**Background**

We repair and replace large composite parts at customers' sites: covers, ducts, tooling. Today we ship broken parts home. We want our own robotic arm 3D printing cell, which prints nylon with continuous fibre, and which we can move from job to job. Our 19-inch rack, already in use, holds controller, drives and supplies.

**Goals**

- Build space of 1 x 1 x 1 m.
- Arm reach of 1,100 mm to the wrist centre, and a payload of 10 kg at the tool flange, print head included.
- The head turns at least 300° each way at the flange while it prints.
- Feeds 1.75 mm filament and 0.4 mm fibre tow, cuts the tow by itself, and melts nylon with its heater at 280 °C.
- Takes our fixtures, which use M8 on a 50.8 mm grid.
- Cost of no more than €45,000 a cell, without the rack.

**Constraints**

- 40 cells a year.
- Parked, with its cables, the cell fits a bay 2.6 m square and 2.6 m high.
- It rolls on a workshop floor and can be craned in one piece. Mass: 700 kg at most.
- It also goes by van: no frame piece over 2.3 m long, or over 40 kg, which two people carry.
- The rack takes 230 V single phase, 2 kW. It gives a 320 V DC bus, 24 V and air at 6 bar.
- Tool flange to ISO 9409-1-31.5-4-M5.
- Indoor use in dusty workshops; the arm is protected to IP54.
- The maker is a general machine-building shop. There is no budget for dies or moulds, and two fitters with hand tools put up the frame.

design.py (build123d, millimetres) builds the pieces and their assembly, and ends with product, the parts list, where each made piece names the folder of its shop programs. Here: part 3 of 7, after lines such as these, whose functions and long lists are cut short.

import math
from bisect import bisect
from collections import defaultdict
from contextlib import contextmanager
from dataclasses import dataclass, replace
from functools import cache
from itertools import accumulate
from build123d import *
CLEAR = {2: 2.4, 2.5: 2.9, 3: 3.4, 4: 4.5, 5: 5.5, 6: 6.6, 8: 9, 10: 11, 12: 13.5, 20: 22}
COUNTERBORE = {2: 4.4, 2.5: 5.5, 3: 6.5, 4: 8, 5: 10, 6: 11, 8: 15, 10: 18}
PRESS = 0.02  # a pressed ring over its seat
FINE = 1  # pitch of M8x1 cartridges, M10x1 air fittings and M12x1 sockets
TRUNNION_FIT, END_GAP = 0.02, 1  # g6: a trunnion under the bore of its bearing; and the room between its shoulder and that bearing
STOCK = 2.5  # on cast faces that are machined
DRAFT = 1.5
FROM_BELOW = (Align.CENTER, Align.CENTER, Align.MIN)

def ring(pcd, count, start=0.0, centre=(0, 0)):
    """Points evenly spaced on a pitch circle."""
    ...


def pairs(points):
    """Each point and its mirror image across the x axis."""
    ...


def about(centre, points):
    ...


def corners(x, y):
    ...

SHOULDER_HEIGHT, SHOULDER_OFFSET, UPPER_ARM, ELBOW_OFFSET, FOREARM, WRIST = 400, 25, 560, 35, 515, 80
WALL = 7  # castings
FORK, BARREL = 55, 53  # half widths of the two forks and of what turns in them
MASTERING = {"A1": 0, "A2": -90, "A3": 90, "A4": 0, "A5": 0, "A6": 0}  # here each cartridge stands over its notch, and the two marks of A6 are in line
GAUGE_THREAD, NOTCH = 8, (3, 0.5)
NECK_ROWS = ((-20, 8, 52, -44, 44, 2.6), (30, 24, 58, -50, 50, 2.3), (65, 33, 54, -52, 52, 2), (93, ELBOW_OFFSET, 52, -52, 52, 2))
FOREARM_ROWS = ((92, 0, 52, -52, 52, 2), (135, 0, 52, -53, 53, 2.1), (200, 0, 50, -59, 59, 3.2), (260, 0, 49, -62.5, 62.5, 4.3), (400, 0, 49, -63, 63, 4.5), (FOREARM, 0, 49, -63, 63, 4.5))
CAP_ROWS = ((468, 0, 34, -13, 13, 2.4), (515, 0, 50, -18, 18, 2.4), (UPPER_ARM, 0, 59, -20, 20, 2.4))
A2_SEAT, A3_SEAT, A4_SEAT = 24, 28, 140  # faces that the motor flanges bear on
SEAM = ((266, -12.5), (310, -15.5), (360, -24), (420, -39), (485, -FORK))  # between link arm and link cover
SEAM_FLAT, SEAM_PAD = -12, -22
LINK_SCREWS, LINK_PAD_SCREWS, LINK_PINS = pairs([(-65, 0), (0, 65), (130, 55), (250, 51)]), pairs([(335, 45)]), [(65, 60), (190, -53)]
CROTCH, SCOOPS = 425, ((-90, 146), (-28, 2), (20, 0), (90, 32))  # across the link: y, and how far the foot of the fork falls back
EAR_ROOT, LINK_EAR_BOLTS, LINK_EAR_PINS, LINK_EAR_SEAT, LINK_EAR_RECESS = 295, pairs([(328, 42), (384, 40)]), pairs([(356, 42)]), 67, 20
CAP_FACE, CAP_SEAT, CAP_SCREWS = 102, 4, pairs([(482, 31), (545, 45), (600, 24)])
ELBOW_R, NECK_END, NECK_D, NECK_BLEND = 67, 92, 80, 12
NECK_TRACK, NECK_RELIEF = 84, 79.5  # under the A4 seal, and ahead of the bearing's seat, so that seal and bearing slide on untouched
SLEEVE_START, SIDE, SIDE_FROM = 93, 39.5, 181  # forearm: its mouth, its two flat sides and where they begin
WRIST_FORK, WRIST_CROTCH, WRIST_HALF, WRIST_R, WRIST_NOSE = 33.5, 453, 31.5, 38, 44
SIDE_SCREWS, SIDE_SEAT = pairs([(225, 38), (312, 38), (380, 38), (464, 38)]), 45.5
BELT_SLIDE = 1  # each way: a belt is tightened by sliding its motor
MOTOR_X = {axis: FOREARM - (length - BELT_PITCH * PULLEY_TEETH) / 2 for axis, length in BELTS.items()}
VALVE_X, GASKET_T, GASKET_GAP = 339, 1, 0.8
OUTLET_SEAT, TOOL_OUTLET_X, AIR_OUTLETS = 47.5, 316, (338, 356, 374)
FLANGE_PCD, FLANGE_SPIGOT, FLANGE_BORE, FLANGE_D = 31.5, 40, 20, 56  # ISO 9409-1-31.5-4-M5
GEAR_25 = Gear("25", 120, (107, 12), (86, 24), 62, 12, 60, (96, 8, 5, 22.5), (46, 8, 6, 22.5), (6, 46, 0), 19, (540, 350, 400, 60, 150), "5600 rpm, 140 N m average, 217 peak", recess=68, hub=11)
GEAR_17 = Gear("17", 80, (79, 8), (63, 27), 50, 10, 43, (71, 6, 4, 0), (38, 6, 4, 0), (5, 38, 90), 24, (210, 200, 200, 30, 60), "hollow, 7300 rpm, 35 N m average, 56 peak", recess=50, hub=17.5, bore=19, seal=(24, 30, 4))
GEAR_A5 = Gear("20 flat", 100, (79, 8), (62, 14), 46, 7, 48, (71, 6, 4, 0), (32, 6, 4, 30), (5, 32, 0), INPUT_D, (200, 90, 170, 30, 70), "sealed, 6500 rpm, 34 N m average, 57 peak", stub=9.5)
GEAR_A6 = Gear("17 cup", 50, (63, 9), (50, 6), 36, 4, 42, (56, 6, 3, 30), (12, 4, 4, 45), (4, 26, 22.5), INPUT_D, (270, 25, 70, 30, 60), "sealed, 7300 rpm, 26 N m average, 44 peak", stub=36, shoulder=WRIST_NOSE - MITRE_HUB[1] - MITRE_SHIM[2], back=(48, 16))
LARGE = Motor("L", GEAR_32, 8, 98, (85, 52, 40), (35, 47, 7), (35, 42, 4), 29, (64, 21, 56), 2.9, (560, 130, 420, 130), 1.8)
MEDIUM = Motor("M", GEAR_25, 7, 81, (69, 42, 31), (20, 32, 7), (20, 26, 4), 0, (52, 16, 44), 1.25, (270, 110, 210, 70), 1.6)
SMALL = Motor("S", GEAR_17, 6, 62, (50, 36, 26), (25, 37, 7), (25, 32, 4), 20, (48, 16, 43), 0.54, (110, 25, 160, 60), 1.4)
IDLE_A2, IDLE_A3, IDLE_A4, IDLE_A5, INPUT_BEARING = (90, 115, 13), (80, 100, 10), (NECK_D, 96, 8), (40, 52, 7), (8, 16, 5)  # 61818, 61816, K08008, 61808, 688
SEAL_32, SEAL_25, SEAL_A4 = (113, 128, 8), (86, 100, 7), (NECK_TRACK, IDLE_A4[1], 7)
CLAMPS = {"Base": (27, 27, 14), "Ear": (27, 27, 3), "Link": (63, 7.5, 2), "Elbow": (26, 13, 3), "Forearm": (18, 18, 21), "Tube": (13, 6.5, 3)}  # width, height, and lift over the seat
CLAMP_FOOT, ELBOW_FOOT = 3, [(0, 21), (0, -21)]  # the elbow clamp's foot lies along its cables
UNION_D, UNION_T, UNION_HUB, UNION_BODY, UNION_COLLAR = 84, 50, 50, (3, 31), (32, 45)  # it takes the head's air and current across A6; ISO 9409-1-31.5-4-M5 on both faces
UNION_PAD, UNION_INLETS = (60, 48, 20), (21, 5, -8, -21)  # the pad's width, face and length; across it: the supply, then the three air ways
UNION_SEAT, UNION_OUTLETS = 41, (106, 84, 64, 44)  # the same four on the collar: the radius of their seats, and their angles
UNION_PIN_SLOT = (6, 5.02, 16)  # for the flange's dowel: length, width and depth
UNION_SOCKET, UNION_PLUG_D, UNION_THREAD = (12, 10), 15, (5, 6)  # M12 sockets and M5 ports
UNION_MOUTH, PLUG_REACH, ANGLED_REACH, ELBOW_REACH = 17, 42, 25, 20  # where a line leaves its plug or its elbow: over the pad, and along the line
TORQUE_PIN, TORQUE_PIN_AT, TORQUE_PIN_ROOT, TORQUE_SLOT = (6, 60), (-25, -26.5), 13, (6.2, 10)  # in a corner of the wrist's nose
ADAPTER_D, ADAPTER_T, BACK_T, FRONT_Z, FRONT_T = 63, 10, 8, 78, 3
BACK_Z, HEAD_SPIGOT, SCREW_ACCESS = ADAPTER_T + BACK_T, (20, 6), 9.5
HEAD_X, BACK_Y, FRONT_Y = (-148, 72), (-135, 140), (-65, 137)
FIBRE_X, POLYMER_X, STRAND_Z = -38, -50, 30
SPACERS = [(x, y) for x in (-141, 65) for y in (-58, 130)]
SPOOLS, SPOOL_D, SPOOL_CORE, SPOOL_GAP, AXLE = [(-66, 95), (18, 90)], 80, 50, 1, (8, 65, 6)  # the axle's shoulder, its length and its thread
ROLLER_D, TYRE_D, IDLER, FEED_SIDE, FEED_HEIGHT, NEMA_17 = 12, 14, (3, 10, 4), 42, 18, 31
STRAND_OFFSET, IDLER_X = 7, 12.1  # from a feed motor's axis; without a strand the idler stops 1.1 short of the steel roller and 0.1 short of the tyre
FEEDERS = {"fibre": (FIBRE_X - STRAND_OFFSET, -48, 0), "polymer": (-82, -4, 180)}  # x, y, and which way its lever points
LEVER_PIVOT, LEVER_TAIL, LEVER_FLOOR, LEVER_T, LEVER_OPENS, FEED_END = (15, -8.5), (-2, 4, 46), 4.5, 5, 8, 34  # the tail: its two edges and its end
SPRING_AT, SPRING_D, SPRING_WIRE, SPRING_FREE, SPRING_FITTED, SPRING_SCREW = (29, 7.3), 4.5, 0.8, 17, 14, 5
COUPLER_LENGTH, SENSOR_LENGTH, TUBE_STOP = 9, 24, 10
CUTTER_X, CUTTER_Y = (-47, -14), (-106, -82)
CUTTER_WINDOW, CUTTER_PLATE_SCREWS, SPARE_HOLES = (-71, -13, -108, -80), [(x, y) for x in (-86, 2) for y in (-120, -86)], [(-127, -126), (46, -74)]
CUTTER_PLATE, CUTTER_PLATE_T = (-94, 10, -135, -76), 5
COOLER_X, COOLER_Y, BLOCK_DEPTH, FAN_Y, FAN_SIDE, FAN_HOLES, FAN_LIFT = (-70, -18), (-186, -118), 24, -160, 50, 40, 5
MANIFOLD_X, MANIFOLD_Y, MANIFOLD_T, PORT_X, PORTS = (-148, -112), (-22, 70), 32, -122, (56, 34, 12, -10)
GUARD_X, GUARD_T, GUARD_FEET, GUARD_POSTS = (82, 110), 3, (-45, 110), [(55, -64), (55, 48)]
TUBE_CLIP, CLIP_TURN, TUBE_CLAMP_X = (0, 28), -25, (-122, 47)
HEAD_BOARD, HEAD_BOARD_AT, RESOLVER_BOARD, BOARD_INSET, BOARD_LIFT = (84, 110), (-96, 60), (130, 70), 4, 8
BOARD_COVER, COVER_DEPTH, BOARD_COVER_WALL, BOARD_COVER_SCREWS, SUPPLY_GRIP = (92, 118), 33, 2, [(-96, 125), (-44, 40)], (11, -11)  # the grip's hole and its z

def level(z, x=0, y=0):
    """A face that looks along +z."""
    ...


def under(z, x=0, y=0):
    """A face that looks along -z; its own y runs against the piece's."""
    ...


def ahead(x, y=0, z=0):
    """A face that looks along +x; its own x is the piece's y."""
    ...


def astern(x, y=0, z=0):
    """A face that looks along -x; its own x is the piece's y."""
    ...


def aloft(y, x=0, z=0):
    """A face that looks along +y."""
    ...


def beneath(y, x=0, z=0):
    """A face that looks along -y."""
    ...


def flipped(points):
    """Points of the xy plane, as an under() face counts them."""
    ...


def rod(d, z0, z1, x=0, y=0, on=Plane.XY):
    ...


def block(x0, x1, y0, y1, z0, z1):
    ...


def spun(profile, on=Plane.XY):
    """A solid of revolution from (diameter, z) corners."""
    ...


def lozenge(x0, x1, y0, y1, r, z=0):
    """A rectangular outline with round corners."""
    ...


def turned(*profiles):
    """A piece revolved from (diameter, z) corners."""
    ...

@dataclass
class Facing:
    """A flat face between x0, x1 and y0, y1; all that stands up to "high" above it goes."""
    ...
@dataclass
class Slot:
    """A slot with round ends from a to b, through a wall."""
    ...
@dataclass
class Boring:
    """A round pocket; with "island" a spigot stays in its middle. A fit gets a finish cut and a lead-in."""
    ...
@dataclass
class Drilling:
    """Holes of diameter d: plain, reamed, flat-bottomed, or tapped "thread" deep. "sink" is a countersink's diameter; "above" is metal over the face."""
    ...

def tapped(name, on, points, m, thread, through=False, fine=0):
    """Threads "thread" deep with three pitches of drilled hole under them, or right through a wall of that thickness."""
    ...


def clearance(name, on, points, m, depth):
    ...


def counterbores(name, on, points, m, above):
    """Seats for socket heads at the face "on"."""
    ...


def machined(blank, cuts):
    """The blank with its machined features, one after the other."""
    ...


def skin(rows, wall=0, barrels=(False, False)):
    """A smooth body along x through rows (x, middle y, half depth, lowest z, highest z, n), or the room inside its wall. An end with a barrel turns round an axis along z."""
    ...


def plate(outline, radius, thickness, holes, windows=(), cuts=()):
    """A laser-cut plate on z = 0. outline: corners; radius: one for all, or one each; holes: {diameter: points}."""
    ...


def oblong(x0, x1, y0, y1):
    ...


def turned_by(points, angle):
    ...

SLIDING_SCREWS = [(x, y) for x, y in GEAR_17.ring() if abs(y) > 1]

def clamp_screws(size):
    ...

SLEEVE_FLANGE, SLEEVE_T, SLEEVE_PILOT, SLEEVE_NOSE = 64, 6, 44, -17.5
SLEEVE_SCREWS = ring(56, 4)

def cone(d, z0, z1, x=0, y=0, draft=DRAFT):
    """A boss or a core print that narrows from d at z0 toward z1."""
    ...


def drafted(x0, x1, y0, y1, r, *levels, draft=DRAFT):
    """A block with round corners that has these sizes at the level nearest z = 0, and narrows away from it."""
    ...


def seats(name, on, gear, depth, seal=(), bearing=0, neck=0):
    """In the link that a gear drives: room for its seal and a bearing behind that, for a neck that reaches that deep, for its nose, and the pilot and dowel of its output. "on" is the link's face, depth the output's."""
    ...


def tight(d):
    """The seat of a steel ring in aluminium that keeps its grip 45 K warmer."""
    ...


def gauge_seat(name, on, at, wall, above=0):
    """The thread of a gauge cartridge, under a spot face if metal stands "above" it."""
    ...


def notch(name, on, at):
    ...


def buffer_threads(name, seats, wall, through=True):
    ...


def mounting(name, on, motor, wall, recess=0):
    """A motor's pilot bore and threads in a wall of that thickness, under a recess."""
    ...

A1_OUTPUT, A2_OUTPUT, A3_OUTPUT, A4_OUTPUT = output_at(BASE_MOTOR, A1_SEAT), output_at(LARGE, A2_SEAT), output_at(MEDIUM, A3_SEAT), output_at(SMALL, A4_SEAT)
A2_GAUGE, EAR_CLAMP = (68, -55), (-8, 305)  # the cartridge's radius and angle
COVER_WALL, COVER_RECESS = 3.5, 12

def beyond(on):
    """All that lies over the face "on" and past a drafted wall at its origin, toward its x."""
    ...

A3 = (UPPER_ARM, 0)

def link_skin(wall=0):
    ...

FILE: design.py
@cache
def over_seam(lift, flat):
    """All that lies above the seam, which is lifted by "lift"; its straight part lies at "flat"."""
    curve = [(x, z + lift) for x, z in SEAM]
    with BuildPart() as half:
        with BuildSketch(Plane.XZ):
            with BuildLine():
                Spline(*curve, tangents=[(1, -0.02), (1, -0.25)])
                Polyline(curve[-1], (SEAM[-1][0] + 20, curve[-1][1] - 5), (700, curve[-1][1] - 5), (700, 150), (-120, 150), (-120, flat), (SEAM[0][0] - 2, flat), curve[0])
            make_face()
        extrude(amount=120, both=True)
    return half.part


@cache
def fork_gap(grown=0):
    """The room between the ears: round at its foot, and scooped at both edges, where the forearm folds in."""
    def outline(y, shift):
        x, r = CROTCH + FORK - shift, FORK + grown
        return Wire([Edge.make_three_point_arc((x, y, r), (x - r, y, 0), (x, y, -r)), *Wire.make_polygon([(x, y, -r), (660, y, -r), (660, y, r), (x, y, r)], close=False).edges()])

    return Solid.make_loft([outline(y + 0.6 * grown * (y < 0), shift) for y, shift in SCOOPS], ruled=True)


def past_crotch(start, z0, z1):
    """All that lies further out than "start" from the foot of the fork."""
    return Solid.make_loft([Wire.make_polygon([(CROTCH + start - shift, y, z0), (660, y, z0), (660, y, z1), (CROTCH + start - shift, y, z1)]) for y, shift in SCOOPS], ruled=True)


def link_bosses(z0, z1):
    return [rod(20, z0, z1, *p) for p in LINK_SCREWS + LINK_PINS]


def link_pads(z0, z1, web_z):
    """Bosses in the curved part of the seam, tied to the wall."""
    return [s for x, y in LINK_PAD_SCREWS for s in (rod(17, z0, z1, x, y), block(x - 5, x + 5, y, 1.5 * y, *web_z))]


A3_BUFFERS = [("Buffer", aloft(62.9, 397))]  # the scoop on the other side is bare
LINK_ARM_CUTS = [
    Facing("seam", under(SEAM_FLAT), (-100, SEAM[0][0] + 2), (-100, 100), high=20),
    Drilling("screw pads", under(SEAM_PAD - 4), LINK_PAD_SCREWS, 18, 4, flat=True),
    tapped("cover screws", under(SEAM_FLAT), LINK_SCREWS, 6, 14),
    tapped("cover screws in the pads", under(SEAM_PAD), LINK_PAD_SCREWS, 6, 14),
    Drilling("cover pins", under(SEAM_FLAT), flipped(LINK_PINS), 6, 12, ream=True),
    *mounting("A2", level(A2_SEAT), LARGE, 14, BARREL + 1 - A2_SEAT),
    Facing("ear joint", level(FORK), (EAR_ROOT - 1, 510), (-90, 90), high=50),
    tapped("ear bolts", level(FORK), LINK_EAR_BOLTS, 8, 15),
    Drilling("ear pins", level(FORK), LINK_EAR_PINS, 6, 12, ream=True),
    *buffer_threads("A3", A3_BUFFERS, WALL + 1),
]


@cache
def link_arm_room():
    solid = [
        rod(156, A2_SEAT - 14, 70),
        fork_gap(WALL),
        block(EAR_ROOT - 9, 700, -100, 100, FORK - WALL - 1, 150),
        *link_bosses(SEAM_FLAT - STOCK, 70),
        *link_pads(SEAM_PAD - STOCK, 70, (SEAM_PAD + 5, 70)),
        *(block(LINK_EAR_BOLTS[0][0] - 12, CROTCH + 20, side * 32, side * 80, FORK - 24, 70) for side in (1, -1)),
    ]
    return (link_skin(WALL) & block(-100, CROTCH + 30, -100, 100, -150, 150)).cut(*solid).solids().sort_by(SortBy.VOLUME)[-1]


@cache
def link_arm_outside():
    return (link_skin() & over_seam(0.5, SEAM_FLAT - STOCK)) & block(-100, CROTCH + FORK - 18, -100, 100, -150, 150)


@cache
def link_arm_clear():
    """The fork, with the two tips of its foot blunted."""
    return fork_gap().fuse(past_crotch(FORK - 21, 0, 110), block(CROTCH + 14, 660, -90, 90, -70, -10))


def seam_pads(side):
    """Flat lands for the two screws in the curved part of the seam, on the link arm (1) or its cover (-1)."""
    return [rod(17, SEAM_PAD - side * STOCK, SEAM_PAD + side * 12, *p) for p in LINK_PAD_SCREWS]


def make_link_arm():
    return machined((link_arm_outside() - link_arm_clear() - link_arm_room()).fuse(*seam_pads(1)), LINK_ARM_CUTS)


LINK_COVER_SEAT, TRUNNION_WALL, FLARE = 18, 5, 5
LINK_CLAMP_X, LINK_CLAMP_Z = 215, -42  # far enough from both trunnions for the harness to twist
LINK_CLAMP_BOSSES = [(LINK_CLAMP_X, y) for y, _ in clamp_screws(CLAMPS["Link"])]
LINK_COVER_CUTS = [
    Facing("seam", level(SEAM_FLAT), (-100, SEAM[0][0] + 2), (-100, 100), high=20),
    Drilling("screw pads", level(SEAM_PAD + 4), LINK_PAD_SCREWS, 18, 4, flat=True),
    clearance("cover screws", level(SEAM_FLAT), LINK_SCREWS, 6, LINK_COVER_SEAT),
    clearance("cover screws in the pads", level(SEAM_PAD), LINK_PAD_SCREWS, 6, LINK_COVER_SEAT),
    Drilling("cover pins", level(SEAM_FLAT), LINK_PINS, 6.03, 12, ream=True),
    Facing("inside of the ear", level(-FORK), (470, 650), (-90, 90), high=10),
    Boring("A3 bearing seat", level(-FORK, *A3), tight(IDLE_A3[1]), IDLE_A3[2], fit=True),
    Boring("harness way", level(-FORK - IDLE_A3[2], *A3), IDLE_A3[1] - 6, 6, through=True),
    Facing("trunnion end", under(-FORK - IDLE_A2[2]), (-65, 65), (-65, 65), high=10),
    Boring("A2 trunnion", under(-FORK - IDLE_A2[2]), IDLE_A2[0] + 42, IDLE_A2[2] + END_GAP, fit=True, island=IDLE_A2[0] - TRUNNION_FIT),
    Boring("trunnion bore", under(-FORK - IDLE_A2[2]), IDLE_A2[0] - 2 * TRUNNION_WALL, 28, through=True),
    counterbores("cover screw heads", under(SEAM_FLAT - LINK_COVER_SEAT), LINK_SCREWS, 6, 28),
    counterbores("cover screw heads in the pads", under(SEAM_PAD - LINK_COVER_SEAT), LINK_PAD_SCREWS, 6, 35),
    tapped("harness clamp", level(LINK_CLAMP_Z), LINK_CLAMP_BOSSES, 3, 6),
    replace(notch("A2", under(-BARREL), flipped(ring(2 * A2_GAUGE[0], 1, A2_GAUGE[1] + MASTERING["A2"]))[0]), depth=1.5),
]


def bell_mouth(trunnion, floor):
    """Cast round the inner end of a trunnion's bore, where the harness turns.."""
    bore = trunnion - 2 * TRUNNION_WALL
    return spun([(0, floor - FLARE - 1), (bore - 2, floor - FLARE - 1), (bore + 2 * FLARE + 2, floor + 1), (0, floor + 1)])


@cache
def link_cover_outside():
    return link_skin().fuse(cone(IDLE_A2[0] + 8, -45, -FORK - IDLE_A2[2] - STOCK))


@cache
def link_cover_clear():
    """What the link arm and the elbow take of the skin."""
    return over_seam(-0.5, SEAM_FLAT + STOCK).fuse(fork_gap()) - block(480, 720, -130, 130, -150, STOCK - FORK)

@cache
def link_cover_room():
    solid = [
        block(474, 700, -100, 100, -FORK - WALL, 150),
        fork_gap(WALL),
        past_crotch(1, -70, 0) & over_seam(-5, SEAM_FLAT),
        rod(150, -FORK - IDLE_A3[2] - 4, 0, *A3),
        *link_bosses(-100, SEAM_FLAT + STOCK),
        *link_pads(-100, SEAM_PAD + STOCK, (-100, SEAM_PAD - 5)),
        *(rod(12, -100, LINK_CLAMP_Z, *p) for p in LINK_CLAMP_BOSSES),
    ]
    return link_skin(WALL - 1).cut(*solid).solids().sort_by(SortBy.VOLUME)[-1].fuse(bell_mouth(IDLE_A2[0], WALL - 1 - BARREL))


def make_link_cover():
    return machined((link_cover_outside() - link_cover_clear() - link_cover_room()).fuse(*seam_pads(-1)), LINK_COVER_CUTS)


def make_seam_seal():
    """A bead of sealant fills the gap that the curved, cast part of the seam needs, along both sides and round the foot of the fork; a film of it lies in the flat part."""
    gap = (over_seam(-0.5, SEAM_FLAT + STOCK) & block(0, CROTCH + 14, -100, 100, -100, 0)) - over_seam(0.5, SEAM_FLAT)
    with BuildPart() as seal:
        add(gap & link_skin())
        add([fork_gap(), (gap & link_skin(WALL - 1)) - fork_gap(WALL)], mode=Mode.SUBTRACT)
    return seal.part


EAR_WALL, A3_GAUGE_R, CAP_POCKET = 10, 58, FORK + 9
LINK_EAR_CUTS = [
    Facing("joint face", under(FORK), (EAR_ROOT - 20, 650), (-90, 90), high=20),
    *seats("A3", under(FORK, *A3), GEAR_25, A3_OUTPUT - FORK, SEAL_25),
    clearance("ear bolts", under(FORK), LINK_EAR_BOLTS, 8, LINK_EAR_SEAT - FORK),
    Drilling("ear pins", under(FORK), LINK_EAR_PINS, 6.02, 12, ream=True),
    Facing("cap face", level(CAP_FACE), (395, 650), (-90, 90), high=20),
    Boring("output screw seats", level(CAP_FACE, *A3), GEAR_25.output, CAP_FACE - A3_OUTPUT - EAR_WALL),
    clearance("A3 output screws", level(A3_OUTPUT + EAR_WALL, *A3), GEAR_25.ring(output=True), 6, EAR_WALL),
    replace(counterbores("ear bolt heads", level(LINK_EAR_SEAT), LINK_EAR_BOLTS, 8, 33), d=LINK_EAR_RECESS),
    tapped("cap screws", level(CAP_FACE), CAP_SCREWS, 4, 9.5),
    *gauge_seat("A3", level(CAP_POCKET - 1), (UPPER_ARM - A3_GAUGE_R, 0), CAP_POCKET - 1 - FORK, above=CAP_FACE - CAP_POCKET + 1),
]


@cache
def link_ear_outside():
    with BuildPart() as keep:
        with BuildSketch(Plane.XZ):
            Polygon((EAR_ROOT, FORK - STOCK), (700, FORK - STOCK), (700, 120), (EAR_ROOT + 2, 120), align=None)
        extrude(amount=100, both=True)
    return link_skin() & keep.part


def link_ear_pockets():
    """Cast pockets: in the joint face, and under the cap."""
    inner = Solid.make_loft([lozenge(320, 408, -28, 28, 10, FORK - STOCK - 1), lozenge(356, 404, -25, 25, 10, 80)], ruled=True)
    outer = Solid.make_loft([lozenge(464, 506, -21, 21, 10, CAP_POCKET), lozenge(461, 509, -24, 24, 10, CAP_FACE + 11)], ruled=True)
    return [inner, outer]


def make_link_ear():
    return machined(link_ear_outside().cut(*link_ear_pockets()), LINK_EAR_CUTS)


def make_elbow_cap():
    above = lambda z: block(400, 650, -80, 80, z, 40)
    with BuildPart() as cap:
        add(skin(CAP_ROWS, 0, (True, True)) & above(0))
        add((skin(CAP_ROWS, 2.5, (True, True)) & above(-0.5)).cut(*(rod(12, -1, 40, *p) for p in CAP_SCREWS)), mode=Mode.SUBTRACT)
        add([rod(CLEAR[4], -1, 40, *p) for p in CAP_SCREWS], mode=Mode.SUBTRACT)
        add([rod(COUNTERBORE[4], CAP_SEAT, 40, *p) for p in CAP_SCREWS], mode=Mode.SUBTRACT)
    return cap.part


# ---------------------------------------------------------------- elbow housing (z along A3, x along the forearm)

NECK, A4_BEARING_X = ahead(A4_SEAT, ELBOW_OFFSET), SLEEVE_START + SEAL_A4[2] + END_GAP
NECK_SEAT = (A4_BEARING_X - END_GAP, A4_BEARING_X + IDLE_A4[2] + END_GAP)
A4_GAUGE_X, A4_GAUGE_SEAT, A5_GAUGE_R = 134, 50, 37.5  # from A3, from A4, and from A5
ELBOW_ROOM, ELBOW_FLOOR = 2 * (ELBOW_R - WALL), WALL - BARREL
ELBOW_FAN, ELBOW_CLAMP_R, ELBOW_CLAMP_TURN = 38, 44.5, -85  # the angle at which the harness comes up through the trunnion, and where its clamp stands
ELBOW_CLAMP_SCREWS = turned_by(about((ELBOW_CLAMP_R, 0), ELBOW_FOOT), ELBOW_CLAMP_TURN)
# On the back of the neck: a hatch over the A4 motor's plugs and the mouth of its sleeve
HATCH_Y, HATCH_X, HATCH_WINDOW, HATCH_DEPTH, HATCH_PLAY, HATCH_RIM, HATCH_SEAT = 71, (24, 89), ((34, 84), (-23.5, 23.5)), 14, 0.5, 1.5, 3.5
HATCH, HATCH_SCREWS = aloft(HATCH_Y), pairs([(48, 28), (77, 28)])
ELBOW_CUTS = [
    *mounting("A3", level(A3_SEAT), MEDIUM, 12, BARREL + 1 - A3_SEAT),
    Facing("trunnion end", under(-FORK - IDLE_A3[2]), (-60, 60), (-60, 60), high=10),
    Boring("A3 trunnion", under(-FORK - IDLE_A3[2]), IDLE_A3[0] + 42, IDLE_A3[2] + END_GAP, fit=True, island=IDLE_A3[0] - TRUNNION_FIT),
    Boring("trunnion bore", under(-FORK - IDLE_A3[2]), IDLE_A3[0] - 2 * TRUNNION_WALL, 22, through=True),
    Facing("neck face", NECK, (-60, 60), (-60, 60), high=20),
    Boring("neck", NECK, NECK_TRACK + 42, A4_SEAT - NECK_SEAT[1], fit=True, island=NECK_RELIEF),
    Boring("A4 bearing seat", ahead(NECK_SEAT[1], ELBOW_OFFSET), NECK_TRACK + 42, NECK_SEAT[1] - NECK_SEAT[0], fit=True, island=NECK_D - TRUNNION_FIT, lead=0),
    Boring("A4 seal track", ahead(NECK_SEAT[0], ELBOW_OFFSET), NECK_TRACK + 42, NECK_SEAT[0] - NECK_END, fit=True, island=NECK_TRACK),
    Boring("A4 motor pilot", NECK, SMALL.body, 20, fit=True, through=True),
    tapped("A4 drive screws", NECK, GEAR_17.ring(), 4, 12.5),
    Facing("hatch face", HATCH, HATCH_X, (-62, 62), high=25),
    Facing("hatch window", HATCH.offset(-HATCH_DEPTH), *HATCH_WINDOW, high=HATCH_DEPTH + 1, cutter=10),
    tapped("hatch screws", HATCH, HATCH_SCREWS, 3, 5.5),
    notch("A3", level(BARREL), ring(2 * A3_GAUGE_R, 1, 180 + MASTERING["A3"])[0]),
    notch("A4", under(-NECK_RELIEF / 2), (A4_GAUGE_X, -ELBOW_OFFSET)),
    Drilling("harness clamp", under(-BARREL), flipped(ELBOW_CLAMP_SCREWS), CLEAR[3], WALL + 0.5, sink=6.9),
]


@cache
def elbow_outside():
    edge = 2 * (ELBOW_R - BARREL * math.tan(math.radians(DRAFT)))
    with BuildPart() as elbow:
        add(spun([(0, -BARREL), (edge, -BARREL), (2 * ELBOW_R, 0), (edge, BARREL), (0, BARREL)]))
        fillet([e for e in elbow.edges().filter_by(GeomType.CIRCLE) if abs(e.center().Z) > 1], 4)
        add(skin(NECK_ROWS))
        fillet(elbow.edges().filter_by(GeomType.BSPLINE).sort_by_distance((ELBOW_R, 0, 0)).filter_by(lambda e: e.length > ELBOW_R / 2)[:2], NECK_BLEND)
        add(spun([(0, NECK_END - 2), (NECK_TRACK + 2 * STOCK, NECK_END - 2), (NECK_TRACK + 2 * STOCK, NECK_SEAT[0] + STOCK), (NECK_D + 2 * STOCK, NECK_SEAT[1]), (NECK_D + 2 * STOCK, A4_SEAT + STOCK), (0, A4_SEAT + STOCK)], ahead(0, ELBOW_OFFSET)))
        add(cone(IDLE_A3[0] + 8, -45, -FORK - IDLE_A3[2] - STOCK))
    return elbow.part


@cache
def elbow_room():
    d, floor, mount = ELBOW_ROOM, ELBOW_FLOOR, A3_SEAT - 12
    neck = spun([(0, 0), (76, 0), (76, NECK_END - 16), (SMALL.body + 3, NECK_END - 6), (SMALL.body + 3, A4_SEAT - 19), (SMALL.body - 2 * STOCK, A4_SEAT - 15), (0, A4_SEAT - 15)], ahead(0, ELBOW_OFFSET))
    neck = (neck & block(34, 150, -50, 100, -60, 60)) - rod(2 * ELBOW_R - 10, mount, 70)
    return spun([(0, floor), (d - 10, floor), (d, floor + 5), (d, mount - 4), (d - 8, mount), (0, mount)]).fuse(neck, bell_mouth(IDLE_A3[0], floor))


def make_elbow_housing():
    return machined(elbow_outside() - elbow_room(), ELBOW_CUTS)


def make_elbow_hatch():
    """Makes good the neck's skin over the hatch face."""
    with BuildPart() as hatch:
        add(skin(NECK_ROWS) & block(HATCH_X[0] + HATCH_PLAY, HATCH_X[1] - HATCH_PLAY, HATCH_Y + GASKET_GAP + HATCH_RIM, 100, -40, 40))
        extrude(hatch.faces().sort_by(Axis.Y)[0], amount=HATCH_RIM)
    return machined(hatch.part, [clearance("screws", HATCH.offset(HATCH_SEAT), HATCH_SCREWS, 3, HATCH_SEAT), counterbores("screw heads", HATCH.offset(HATCH_SEAT), HATCH_SCREWS, 3, 15)])


def make_hatch_gasket():
    """Drawn a fifth into the hatch that squeezes it."""
    (x0, x1), (y0, y1) = HATCH_WINDOW
    return plate(oblong(x0 - 4, x1 + 4, y0 - 8, y1 + 8), 6, GASKET_T, {CLEAR[3]: HATCH_SCREWS}, [oblong(x0, x1, y0, y1)])


# ---------------------------------------------------------------- forearm (x along A4, z along A5; the A5 drive is on +z, the A6 drive on -z)

A5 = (FOREARM, 0)
ROOT_WALL = A4_OUTPUT + 8
MOTOR_SEAT, VALVE_SEAT = SIDE - SMALL.flange_t, 1 - WRIST_FORK
CROTCH_CAP = (50, 7)
FOREARM_FLOOR, FOREARM_CLAMP_X = 3.5 - WRIST_FORK, ROOT_WALL + 16
A4_ROOM_END = SIDE_FROM - WALL  # the wide room round the neck ends a wall short of the flat sides
VALVE_SCREWS, VALVE_SIZE = [(VALVE_X - 12, 0), (VALVE_X + 12, 0)], (34, 32, 40)


def motor_slide(name, on, wall=9):
    """A belt motor's seat, in which it slides along the forearm."""
    ends = (-BELT_SLIDE, 0), (BELT_SLIDE, 0)
    return [
        Slot(f"{name} recess", on.offset(SMALL.flange_t), *ends, GEAR_17.flange[0] + 2, SMALL.flange_t),
        Slot(f"{name} motor guide", on, *ends, SMALL.body + 0.2, wall + 1),
        tapped(f"{name} motor screws", on, SLIDING_SCREWS, 4, wall, through=True),
    ]


A5_BUFFERS = [("Low buffer", ahead(WRIST_CROTCH, y)) for y in (34, -34)]
FOREARM_CUTS = [
    *(Facing("cover face", on, (SIDE_FROM, 590), (-72, 72), high=30) for on in (level(SIDE), under(-SIDE))),
    *(tapped("cover screws", on, SIDE_SCREWS, 4, 9.5) for on in (level(SIDE), under(-SIDE))),
    *motor_slide("A5", level(MOTOR_SEAT, MOTOR_X["A5"])),
    *motor_slide("A6", under(-MOTOR_SEAT, MOTOR_X["A6"])),
    Boring("A5 gear pilot", level(SIDE, *A5), GEAR_A5.nose[0], 8, fit=True, through=True),
    tapped("A5 gear screws", level(SIDE, *A5), GEAR_A5.ring(), 4, SIDE - WRIST_FORK, through=True),
    Boring("input sleeve pilot", under(-SIDE, *A5), SLEEVE_PILOT, 8, fit=True, through=True, cutter=16),
    tapped("input sleeve screws", under(-SIDE, *A5), SLEEVE_SCREWS, 4, SIDE - WRIST_FORK, through=True),
    Facing("A4 screw seats", level(-23), (ROOT_WALL, ROOT_WALL + 23), (-33, 33), high=SIDE + 29, cutter=16),
    Facing("valve seat", level(VALVE_SEAT), (VALVE_X - 20, VALVE_X + 20), (-22, 22), high=SIDE - VALVE_SEAT),
    clearance("valve screws", under(-SIDE), VALVE_SCREWS, 4, SIDE + VALVE_SEAT),
    Facing("mouth", astern(SLEEVE_START), (-70, 70), (-70, 70), high=20),
    *seats("A4", astern(SLEEVE_START), GEAR_17, A4_OUTPUT - SLEEVE_START, SEAL_A4, END_GAP + IDLE_A4[2], A4_ROOM_END - SLEEVE_START),
    clearance("A4 output screws", astern(A4_OUTPUT), GEAR_17.ring(output=True), 4, ROOT_WALL - A4_OUTPUT),
    Drilling("harness", astern(A4_OUTPUT), [(0, 0)], GEAR_17.bore + 7, ROOT_WALL - A4_OUTPUT + 1, flat=True),
    Drilling("way for the A4 screws", ahead(WRIST_CROTCH), [(0, 0)], CROTCH_CAP[0], 10, flat=True, above=1),
    *(replace(cut, above=1) for cut in buffer_threads("A5", A5_BUFFERS, WALL)),  # the foot of the fork is drafted
    Drilling("socket seat", aloft(OUTLET_SEAT + 3), [(TOOL_OUTLET_X, 0)], 22, 3, flat=True),
    Drilling("fitting seats", aloft(OUTLET_SEAT + 3), [(x, 0) for x in AIR_OUTLETS], 16, 3, flat=True),
    tapped("tool socket", aloft(OUTLET_SEAT), [(TOOL_OUTLET_X, 0)], 12, 9, through=True, fine=FINE),
    tapped("air fittings", aloft(OUTLET_SEAT), [(x, 0) for x in AIR_OUTLETS], 10, 9, through=True, fine=FINE),
    *gauge_seat("A4", under(-A4_GAUGE_SEAT), (A4_GAUGE_X, 0), 8, above=5),
    *gauge_seat("A5", under(-SIDE), (FOREARM - A5_GAUGE_R, 0), SIDE - WRIST_FORK),
    tapped("harness clamp", under(-SIDE), [(FOREARM_CLAMP_X, y) for y, _ in clamp_screws(CLAMPS["Forearm"])], 3, SIDE + FOREARM_FLOOR, through=True),
]


def forearm_skin(wall=0):
    return skin(FOREARM_ROWS, wall, (False, True))


def wrist_gap(grown=0):
    return drafted(WRIST_CROTCH - grown, 600, -85, 85, 6, -WRIST_FORK - grown, 0, WRIST_FORK + grown)


def forearm_windows():
    """In the side walls, over each motor's plugs."""
    return [cone(66, -side * 20, -side * (SIDE + 18), MOTOR_X[axis]) for axis, side in (("A5", 1), ("A6", -1))]


@cache
def forearm_room():
    solid = [
        block(ROOT_WALL + STOCK, 0, -80, 80, -80, 80),
        block(WRIST_CROTCH - 7, 600, -80, 80, -80, 80),
        block(TOOL_OUTLET_X - 13, AIR_OUTLETS[-1] + 11, OUTLET_SEAT - 9, 80, -13, 13),
        *(block(0, 600, -80, 80, WRIST_FORK if side > 0 else FOREARM_FLOOR, side * 80) for side in (1, -1)),
        *(rod(100, side * (MOTOR_SEAT - 9), side * 80, MOTOR_X[axis]) for axis, side in (("A5", 1), ("A6", -1))),
        *(rod(16, side * 24, side * 80, *p) for p in SIDE_SCREWS for side in (1, -1)),
    ]
    return forearm_skin(WALL - 1).cut(*solid).fuse(*forearm_windows())


def make_forearm():
    return machined(forearm_skin() - wrist_gap() - forearm_room(), FOREARM_CUTS)


FOREARM_COVER_CUTS = [
    Facing("joint face", under(SIDE + GASKET_GAP), (SIDE_FROM - 20, 590), (-72, 72), high=20),
    clearance("screws", under(SIDE + GASKET_GAP), SIDE_SCREWS, 4, SIDE_SEAT - SIDE),
    counterbores("screw heads", level(SIDE_SEAT), SIDE_SCREWS, 4, 14),
]


def forearm_cover_outside():
    return forearm_skin() & beyond(level(SIDE - STOCK, SIDE_FROM + 0.7))


def forearm_cover_room():
    bosses = [rod(12, 30, 70, x, y).fuse(block(x - 6, x + 6, y, 2 * y, 30, 70)) for x, y in SIDE_SCREWS]
    return (forearm_skin(COVER_WALL) & beyond(level(SIDE - STOCK - 1, SIDE_FROM + 4.5))).cut(*bosses)


def make_forearm_cover():
    return machined(forearm_cover_outside() - forearm_cover_room(), FOREARM_COVER_CUTS)


def make_cover_gasket():
    """Drawn a fifth into the cover that squeezes it."""
    narrow, wide, band, widens = 42.5, 46, 4, 260
    with BuildPart() as gasket:
        with BuildSketch():
            for inset, mode in ((0, Mode.ADD), (band, Mode.SUBTRACT)):
                side = [(FOREARM, wide - inset), (widens, wide - inset), (SIDE_FROM + 1 + inset, narrow - inset)]
                Polygon(*side, *flipped(side)[::-1], align=None, mode=mode)
                with Locations(A5):
                    Circle(wide - inset, mode=mode)
            with Locations(*SIDE_SCREWS):
                Circle(6)
                Circle(CLEAR[4] / 2, mode=Mode.SUBTRACT)
        extrude(amount=GASKET_T)
    return gasket.part


def make_valve_block():
    """Three 5/2 valves on their sub-base."""
    length, width, height = VALVE_SIZE
    with BuildPart() as valves:
        with BuildSketch():
            RectangleRounded(length, width, 6)
        extrude(amount=12)
        with Locations(level(12)), GridLocations(1, 10.5, 1, 3):
            Box(length - 8, 10, height - 12, align=FROM_BELOW)
        add([rod(4, 0, 9, x - VALVE_X, y) for x, y in VALVE_SCREWS], mode=Mode.SUBTRACT)
    return valves.part


# ---------------------------------------------------------------- wrist (x along A6, z along A5) and flange (z along A6)

A5_GEAR_Z = SIDE + GEAR_A5.flange[1]
A5_OUTPUT, WRIST_WALL = A5_GEAR_Z - GEAR_A5.face, 6.5
WRIST_BODY_CUTS = [
    Boring("A5 nose room", level(WRIST_HALF), GEAR_A5.nose[0] + 2, WRIST_HALF - A5_OUTPUT - 3, cutter=16),
    Boring("A5 output pilot", level(A5_OUTPUT + 3), GEAR_A5.output, 3, fit=True, cutter=16),
    clearance("A5 output screws", level(A5_OUTPUT), GEAR_A5.ring(output=True), 4, WRIST_WALL),
    Drilling("A5 dowel", level(A5_OUTPUT), GEAR_A5.dowel_at, GEAR_A5.dowel[0] - PRESS, WRIST_WALL + 2, ream=True),  # reamed undersize: it opens on the mitre gears, and only its grip keeps the dowel
    Boring("bearing seat", under(-WRIST_HALF), tight(IDLE_A5[1]), IDLE_A5[2], fit=True, cutter=16),
    Boring("gear room", under(IDLE_A5[2] - WRIST_HALF), IDLE_A5[1] - 4, WRIST_HALF - IDLE_A5[2] + A5_OUTPUT - WRIST_WALL, cutter=16),
    Boring("A6 gear pilot", ahead(WRIST_NOSE), GEAR_A6.back[0], GEAR_A6.back[1] + 0.5, fit=True, cutter=16),
    Drilling("way for the mitre gear", ahead(WRIST_NOSE - GEAR_A6.back[1]), [(0, 0)], 24, 9, flat=True),
    tapped("A6 gear screws", ahead(WRIST_NOSE), GEAR_A6.ring(), 3, 8),
    Drilling("torque pin", ahead(WRIST_NOSE), [TORQUE_PIN_AT], TORQUE_PIN[0] - PRESS, TORQUE_PIN_ROOT + 2, ream=True),  # reamed undersize, so that it always grips
    Slot("A5 mastering notch", under(-WRIST_HALF), (1 - A5_GAUGE_R, 0), (-WRIST_R - 2, 0), NOTCH[0], 1, cutter=2.5),
    notch("A6", aloft(WRIST_HALF), (WRIST_NOSE - 4, 0)),
]


def wrist_outline():
    with BuildSketch() as outline:
        Circle(WRIST_R)
        with Locations((WRIST_NOSE / 2, 0)):
            Rectangle(WRIST_NOSE, 2 * WRIST_HALF)
        fillet([v for v in outline.vertices() if 0 < v.X < WRIST_NOSE - 1], 25)
    return outline.face()


def make_wrist_body():
    with BuildPart() as wrist:
        extrude(wrist_outline(), amount=WRIST_HALF, both=True)
    return machined(wrist.part, WRIST_BODY_CUTS)


FLANGE_BACK = WRIST_NOSE + GEAR_A6.face - WRIST  # the A6 output, from the flange's face
FLANGE_HOLES, FLANGE_FLOOR = ring(FLANGE_PCD, 8, 90), -11
TOOL_FLANGE_PROFILE = [
    (FLANGE_SPIGOT - 1, 0), (FLANGE_SPIGOT - 0.02, -0.5), (FLANGE_SPIGOT - 0.02, -5), (FLANGE_D - 4, -5), (FLANGE_D, -7), (FLANGE_D, FLANGE_BACK - 2.5), (FLANGE_D - 1, FLANGE_BACK - 3),
    (GEAR_A6.output + 1, FLANGE_BACK - 3), (GEAR_A6.output, FLANGE_BACK - 2.5), (GEAR_A6.output, FLANGE_BACK), (4, FLANGE_BACK), (4, FLANGE_FLOOR), (FLANGE_BORE, FLANGE_FLOOR), (FLANGE_BORE, -0.5), (FLANGE_BORE + 1, 0),
]
TOOL_FLANGE_CUTS = [
    tapped("tool screws", level(0), FLANGE_HOLES[1:], 5, 8.5),
    Drilling("tool pin", level(0), FLANGE_HOLES[:1], 5, 7, ream=True),
    clearance("A6 output screws", under(FLANGE_BACK), GEAR_A6.ring(output=True), 4, FLANGE_FLOOR - FLANGE_BACK),
    Drilling("A6 dowel", under(FLANGE_BACK), flipped(GEAR_A6.dowel_at), GEAR_A6.dowel[0], 5.5, ream=True),
    notch("A6", aloft(FLANGE_D / 2, 0, FLANGE_BACK + 3), (0, 0)),
]


def make_tool_flange():
    return machined(turned(TOOL_FLANGE_PROFILE), TOOL_FLANGE_CUTS)


# ---------------------------------------------------------------- rotary union (drawn from the flange's face). Its ways, seals, rings and bearings are left out

HEAD_SCREWS = FLANGE_HOLES[1::2]
UNION_INLET_FACES = [aloft(UNION_PAD[1], x, UNION_BODY[0] + UNION_PAD[2] / 2) for x in UNION_INLETS]
UNION_OUTLET_FACES = [Plane((*ring(2 * UNION_SEAT, 1, turn)[0], sum(UNION_COLLAR) / 2), x_dir=(0, 0, 1), z_dir=(*ring(2, 1, turn)[0], 0)) for turn in UNION_OUTLETS]


def union_port(face):
    return Drilling("air port", face, [(0, 0)], *UNION_THREAD, thread=UNION_THREAD[1], flat=True)


def make_union_housing():
    """It stays with the wrist: the torque pin stands in its radial slot, which leaves the centring to the unit's bearings."""
    (low, high), (width, face, length), (slot, depth) = UNION_BODY, UNION_PAD, TORQUE_SLOT
    bore, pin_at = UNION_HUB + 0.2, Vector(TORQUE_PIN_AT)
    with BuildPart() as housing:
        add(spun([(bore, low), (UNION_D - 2, low), (UNION_D, low + 1), (UNION_D, high - 1), (UNION_D - 2, high), (bore, high)]))
        add(block(-width / 2, width / 2, bore / 2 + 1, face, low, low + length))
        with BuildSketch(level(low)):
            SlotCenterPoint(pin_at * 1.1, pin_at * 0.95, slot)
        extrude(amount=depth, mode=Mode.SUBTRACT)
        add(rod(UNION_SOCKET[0], 0, UNION_SOCKET[1], on=UNION_INLET_FACES[0]))
    return machined(housing.part, map(union_port, UNION_INLET_FACES[1:]))


def make_union_core():
    """It turns with the flange, and repeats the flange's spigot and dowel for the head, whose screws pass through it."""
    (low, high), recess, spigot = UNION_COLLAR, FLANGE_SPIGOT + PRESS, FLANGE_SPIGOT - PRESS
    profile = [
        (FLANGE_BORE, 0), (recess, 0), (recess, -2.5), (FLANGE_SPIGOT + 1, -3), (UNION_HUB, -3), (UNION_HUB, low), (UNION_D, low), (UNION_D, high - 0.5), (UNION_D - 1, high),
        (spigot, high), (spigot, UNION_T - 0.5), (FLANGE_SPIGOT - 1, UNION_T), (FLANGE_BORE, UNION_T),
    ]
    with BuildPart() as core:
        add(spun(profile))
        add([rod(CLEAR[5], 0, UNION_T, *p) for p in HEAD_SCREWS], mode=Mode.SUBTRACT)
        with BuildSketch(level(0, *FLANGE_HOLES[0])):  # a radial slot: the spigot centres the unit, and the flange's dowel only clocks it
            SlotOverall(*UNION_PIN_SLOT[:2], rotation=90)
        extrude(amount=UNION_PIN_SLOT[2], mode=Mode.SUBTRACT)
        add(rod(5, UNION_T - 7, UNION_T, *FLANGE_HOLES[0]), mode=Mode.SUBTRACT)
        add([rod(UNION_SOCKET[0] - 0.5, 0, 2, on=face) for face in UNION_OUTLET_FACES[1:]], mode=Mode.SUBTRACT)
        add(rod(UNION_SOCKET[0], 0, UNION_SOCKET[1], on=UNION_OUTLET_FACES[0]))
    return machined(core.part, map(union_port, UNION_OUTLET_FACES[1:]))


def plug_profile(top):
    """Its sleeve goes over the socket."""
    d, length = UNION_SOCKET
    return [(0, length), (d, length), (d, 2.5), (d + 1, 2), (UNION_PLUG_D, 2), (UNION_PLUG_D, top)]


def make_straight_plug():
    return turned([*plug_profile(PLUG_REACH - 10), (9, PLUG_REACH), (0, PLUG_REACH)])


def make_angled_plug():
    """Its lead leaves along y."""
    top = UNION_MOUTH + 7
    with BuildPart() as plug:
        add(spun([*plug_profile(top), (0, top)]))
        add(rod(11, 0, ANGLED_REACH, on=aloft(0, 0, UNION_MOUTH)))
    return plug.part


def make_union_elbow():
    """Its tube leaves along y. The body swivels on its stud, which is drawn as one with it."""
    m, top, mouth = UNION_THREAD[0], UNION_MOUTH + 6, aloft(0, 0, UNION_MOUTH)
    with BuildPart() as elbow:
        add(spun([(0, -5), (m, -5), (m, 0), (11, 0), (11, top), (0, top)]))
        add(rod(10, 0, ELBOW_REACH, on=mouth))
        add([rod(2.5, -5, UNION_MOUTH + 2), rod(3, 0, 4, on=mouth), rod(6.2, 4, ELBOW_REACH, on=mouth)], mode=Mode.SUBTRACT)
    return elbow.part


# ---------------------------------------------------------------- print head (drawn from the rotary union's tool face)

SPIGOT_D, SPIGOT_END = HEAD_SPIGOT[0] - PRESS, ADAPTER_T + HEAD_SPIGOT[1]  # centres the head; the rotary union's dowel clocks it
ADAPTER_PROFILE = [
    (SPIGOT_D - 1, SPIGOT_END), (SPIGOT_D, SPIGOT_END - 0.5), (SPIGOT_D, ADAPTER_T), (ADAPTER_D - 1, ADAPTER_T), (ADAPTER_D, ADAPTER_T - 0.5), (ADAPTER_D, -2.5), (ADAPTER_D - 1, -3),
    (FLANGE_SPIGOT + 1, -3), (FLANGE_SPIGOT + PRESS, -2.5), (FLANGE_SPIGOT + PRESS, 0), (14, 0), (14, SPIGOT_END),
]
ADAPTER_CUTS = [clearance("head screws", level(ADAPTER_T), HEAD_SCREWS, 5, ADAPTER_T), Drilling("head pin", level(ADAPTER_T), FLANGE_HOLES[:1], 5.2, ADAPTER_T + 0.5)]  # the dowel passes freely to the back plate


def make_adapter():
    return machined(turned(ADAPTER_PROFILE), ADAPTER_CUTS)


NEMA_HOLES = corners(NEMA_17 / 2, NEMA_17 / 2)
CUTTER_SCREWS, COOLER_SCREWS = [(CUTTER_X[1] - 15, y) for y in (CUTTER_Y[0] + 4, CUTTER_Y[1] - 4)], [(x, COOLER_Y[1] - 9) for x in (COOLER_X[0] + 6, COOLER_X[1] - 6)]
HEAD_BOARD_POSTS = about(HEAD_BOARD_AT, corners(HEAD_BOARD[0] / 2 - BOARD_INSET, HEAD_BOARD[1] / 2 - BOARD_INSET))
FEED_SCREWS = [p for at in FEEDERS.values() for p in about(at, NEMA_HOLES)]

BACK_PLATE_CUTS = [
    clearance("head screws", level(BACK_T), HEAD_SCREWS, 5, BACK_T),
    Drilling("head pin", level(BACK_T), FLANGE_HOLES[:1], 5.02, BACK_T + 2, ream=True),
    Drilling("head pilot", level(BACK_T), [(0, 0)], HEAD_SPIGOT[0], BACK_T + 2, ream=True),
    clearance("spacers, cooler and cutter plate", level(BACK_T), SPACERS + COOLER_SCREWS + CUTTER_PLATE_SCREWS, 4, BACK_T),
    tapped("spool axles", level(BACK_T), SPOOLS, AXLE[2], BACK_T, through=True),
    clearance("feeders and spare holes", level(BACK_T), FEED_SCREWS + SPARE_HOLES, 3, BACK_T),
    tapped("board posts and cover", level(BACK_T), HEAD_BOARD_POSTS + BOARD_COVER_SCREWS, 3, BACK_T, through=True),
    tapped("guard feet", ahead(HEAD_X[1], 0, BACK_T / 2), [(y, 0) for y in GUARD_FEET], 4, 10),
    tapped("tube clamps", aloft(BACK_Y[1], 0, BACK_T / 2), [p for x in TUBE_CLAMP_X for p in about((x, 0), clamp_screws(CLAMPS["Tube"]))], 3, 7),
]
LEAD_WINDOW = oblong(-134, -100, -92, -72)


def make_back_plate(cuts=BACK_PLATE_CUTS):
    return plate(oblong(*HEAD_X, *BACK_Y), 4, BACK_T, {}, [LEAD_WINDOW, oblong(*CUTTER_WINDOW)], cuts)


CUTTER_PLATE_CUTS = [tapped("mounting screws", level(CUTTER_PLATE_T), CUTTER_PLATE_SCREWS, 4, CUTTER_PLATE_T, through=True), clearance("cutter screws", level(CUTTER_PLATE_T), CUTTER_SCREWS, 3, CUTTER_PLATE_T)]


def make_cutter_plate(cuts=CUTTER_PLATE_CUTS):
    """Behind the back plate's window. It carries the cutter, and is shifted under its four screws until the tow runs straight through."""
    return plate(oblong(*CUTTER_PLATE), 4, CUTTER_PLATE_T, {COUNTERBORE[4] + 1: COOLER_SCREWS}, [], cuts)


MANIFOLD_SCREWS = [(MANIFOLD_X[0] + 9, y) for y in (MANIFOLD_Y[0] + 8, MANIFOLD_Y[1] - 8)]
FRONT_PLATE_CUTS = [tapped("tube clip", level(FRONT_T), [TUBE_CLIP], 3, FRONT_T, through=True)]
FRONT_WINDOWS = [
    oblong(-132, -104, 76, 121), oblong(32, 54, 98, 121), oblong(17, 56, 41, 76),
    [(-96, 86), (-68, 38), (-50, 38), (-50, 86)], [(-36, 86), (-36, 38), (-26, 38), (2, 86)],
    *(oblong(18, 56, *y) for y in ((14, 27), (-18, 3), (-45, -29))),
    oblong(-100, -60, -8, 24), oblong(-100, -60, -50, -20), oblong(-46, -4, -50, -20),
]


def make_front_plate(cuts=FRONT_PLATE_CUTS):
    (x0, x1), (y0, y1) = HEAD_X, FRONT_Y
    outline = [(x0, y0), (x1, y0), (x1, y1), (10, y1), (-8, 104), (-86, 104), (-89, y1), (x0, y1)]
    holes = {CLEAR[4]: SPACERS + MANIFOLD_SCREWS, CLEAR[8]: [(PORT_X, y) for y in PORTS], AXLE[0] + 0.3: SPOOLS, SCREW_ACCESS: HEAD_SCREWS}
    return plate(outline, 3, FRONT_T, holes, FRONT_WINDOWS, cuts)


def make_board_cover():
    """Behind the back plate, z outward. The leads leave by the slot at its foot, and the drivers' heat by the slits."""
    (width, height), wall, centre, screws = BOARD_COVER, BOARD_COVER_WALL, flipped([HEAD_BOARD_AT])[0], flipped(BOARD_COVER_SCREWS)
    with BuildPart() as cover:
        with BuildSketch():
            with Locations(centre):
                RectangleRounded(width, height, 4)
        extrude(amount=COVER_DEPTH)
        with BuildSketch():
            with Locations(*screws):
                RectangleRounded(15, 15, 3)
                Circle(CLEAR[3] / 2, mode=Mode.SUBTRACT)
        extrude(amount=3)
        with BuildSketch():
            with Locations(centre):
                RectangleRounded(width - 2 * wall, height - 2 * wall, 2)
        extrude(amount=COVER_DEPTH - wall, mode=Mode.SUBTRACT)
        with BuildSketch(level(COVER_DEPTH, *centre)):
            with GridLocations(8, 1, 8, 1):
                SlotOverall(60, 3, rotation=90)
        extrude(amount=-wall, mode=Mode.SUBTRACT)
        with BuildSketch(aloft(centre[1] + height / 2, centre[0], COVER_DEPTH - wall - 6)):
            SlotOverall(width - 16, 10)
        with BuildSketch(beneath(centre[1] - height / 2, centre[0] + 20, ADAPTER_T - SUPPLY_GRIP[1])):
            Circle(SUPPLY_GRIP[0] / 2)
        extrude(amount=-wall, mode=Mode.SUBTRACT)
    return cover.part


def make_cable_grip():
    """Its barb snaps behind the cover's wall."""
    d, behind = SUPPLY_GRIP[0], -BOARD_COVER_WALL - 0.2
    return turned([(6, -6), (d - 1, -6), (d + 1, behind), (d - 0.3, behind), (d - 0.3, 0), (14, 0), (14, 3), (9, 10), (6, 10)])


GUARD_HOLES = [(-ADAPTER_T - BACK_T / 2, y) for y in GUARD_FEET]


def make_guard():
    """Keeps hoses off the wrist; its x points back from the flange."""
    windows = [oblong(*x, -56, 4) for x in ((-5, 18), (26, 52))] + [oblong(-5, 18, 14, 104), [(26, 14), (47, 14), (47, 62), (26, 94)]]
    return plate([(-24, -76), (65, -76), (65, 62), (12, 142), (-24, 142)], (4, 8, 60, 20, 4), GUARD_T, {CLEAR[4]: GUARD_HOLES + GUARD_POSTS}, windows)


def solid_block(x, y, z, cuts):
    with BuildPart() as piece:
        with BuildSketch(level(z[0], sum(x) / 2, sum(y) / 2)):
            Rectangle(x[1] - x[0], y[1] - y[0])
        extrude(amount=z[1] - z[0])
    return machined(piece.part, cuts)


STRAND_HEIGHT, GUIDE = STRAND_Z - BACK_Z, 4.1  # GUIDE takes a 4 mm PTFE tube
FEED_BLOCK_SIZE = ((-FEED_SIDE / 2, FEED_END), (-FEED_SIDE / 2, FEED_SIDE / 2), (0, FEED_HEIGHT))
FEED_PORTS = [on(side * FEED_SIDE / 2, STRAND_OFFSET, STRAND_HEIGHT) for on, side in ((aloft, 1), (beneath, -1))]  # either may be the inlet
FEED_TOP, LEVER_ROOM, SPRING_FACE = level(FEED_HEIGHT), FEED_HEIGHT - LEVER_FLOOR, beneath(-FEED_SIDE / 2, *SPRING_AT)
LEVER_STOP = round(turned_by([(FEED_END - LEVER_PIVOT[0], LEVER_TAIL[0] - LEVER_PIVOT[1])], -LEVER_OPENS)[0][1] + LEVER_PIVOT[1] + 0.1, 1)  # the wall that the opened lever meets
TAIL_MIDDLE = (LEVER_STOP + LEVER_TAIL[1]) / 2
FEED_BLOCK_CUTS = [
    Boring("motor pilot", FEED_TOP, 22.2, 2.5, cutter=10),
    Boring("idler room", level(FEED_HEIGHT, IDLER_X + 0.6), 13, LEVER_ROOM, cutter=6),
    Slot("room for the lever's neck", FEED_TOP, LEVER_PIVOT, (LEVER_PIVOT[0], 0), 8.4, LEVER_ROOM, cutter=6),
    Slot("room for the lever's tail", FEED_TOP, (LEVER_PIVOT[0], TAIL_MIDDLE), (FEED_END + 2, TAIL_MIDDLE), LEVER_TAIL[1] - LEVER_STOP, LEVER_ROOM, cutter=6),
    Drilling("roller room", level(FEED_HEIGHT - 2), [(0, 0)], 16, FEED_HEIGHT - 4, flat=True),
    tapped("lever pivot", level(LEVER_FLOOR), [LEVER_PIVOT], 3, LEVER_FLOOR, through=True),
    clearance("motor screws", FEED_TOP, NEMA_HOLES, 3, FEED_HEIGHT),
    *(Drilling("coupler", port, [(0, 0)], 6, 8, thread=6.5) for port in FEED_PORTS),
    *(Drilling("seat of the guide tube", port, [(0, 0)], GUIDE, FEED_SIDE / 2 - TUBE_STOP) for port in FEED_PORTS),
    *(Drilling("strand guide", port, [(0, 0)], 2, FEED_SIDE / 2 - 3) for port in FEED_PORTS),
    Drilling("spring and its screw", SPRING_FACE, [(0, 0)], 6, FEED_SIDE / 2 + LEVER_STOP + 0.5, thread=10),
]
LEVER_CUTS = [Drilling("pivot", level(LEVER_T), [LEVER_PIVOT], 4.02, LEVER_T + 2, ream=True), Drilling("idler pin", level(LEVER_T), [(IDLER_X, 0)], IDLER[0], LEVER_T + 2, ream=True)]


def make_feed_block():
    return solid_block(*FEED_BLOCK_SIZE, FEED_BLOCK_CUTS)


def make_idler_lever(cuts=LEVER_CUTS):
    """Lies under the strand. Its spring presses the idler on, and a thumb on its tail opens the nip by 1.2.."""
    (x, y), (low, high, end), r, nose = LEVER_PIVOT, LEVER_TAIL, 3.5, IDLER_X - 3.3
    outline = [(x - r, y - r), (x + r, y - r), (x + r, low), (end, low), (end, high), (nose, high), (nose, low), (x - r, low - 3.5)]
    return plate(outline, (3, 3, 1, 2, 2, 3, 2, 2), LEVER_T, {}, cuts=cuts)


def make_shoulder_screw(d, length, m, thread, head):
    """z = 0 is the foot of its shoulder; head is its diameter and height."""
    with BuildPart() as screw:
        add(spun([(0, -thread), (m, -thread), (m, 0), (d - PRESS, 0), (d - PRESS, length), (head[0], length), (head[0], length + head[1]), (0, length + head[1])]))
        with BuildSketch(level(length + head[1])):
            RegularPolygon(d / 4, 6, major_radius=False)
        extrude(amount=-head[1] / 2, mode=Mode.SUBTRACT)
    return screw.part


def make_tube_coupler():
    return turned([(GUIDE, -5), (6, -5), (6, 0), (9, 0), (9, COUPLER_LENGTH - 2), (7, COUPLER_LENGTH - 2), (7, COUPLER_LENGTH), (GUIDE, COUPLER_LENGTH)])


def make_run_out_sensor(bore):
    """The filament works a switch."""
    mouth = [(GUIDE, SENSOR_LENGTH), (GUIDE, SENSOR_LENGTH - 10), (2, SENSOR_LENGTH - 10), *[(bore, SENSOR_LENGTH - 13)] * (bore < 2)]
    return turned([(bore, -5), (6, -5), (6, 0), (11, 0), (11, SENSOR_LENGTH - 3), (7, SENSOR_LENGTH - 3), (7, SENSOR_LENGTH), *mouth])
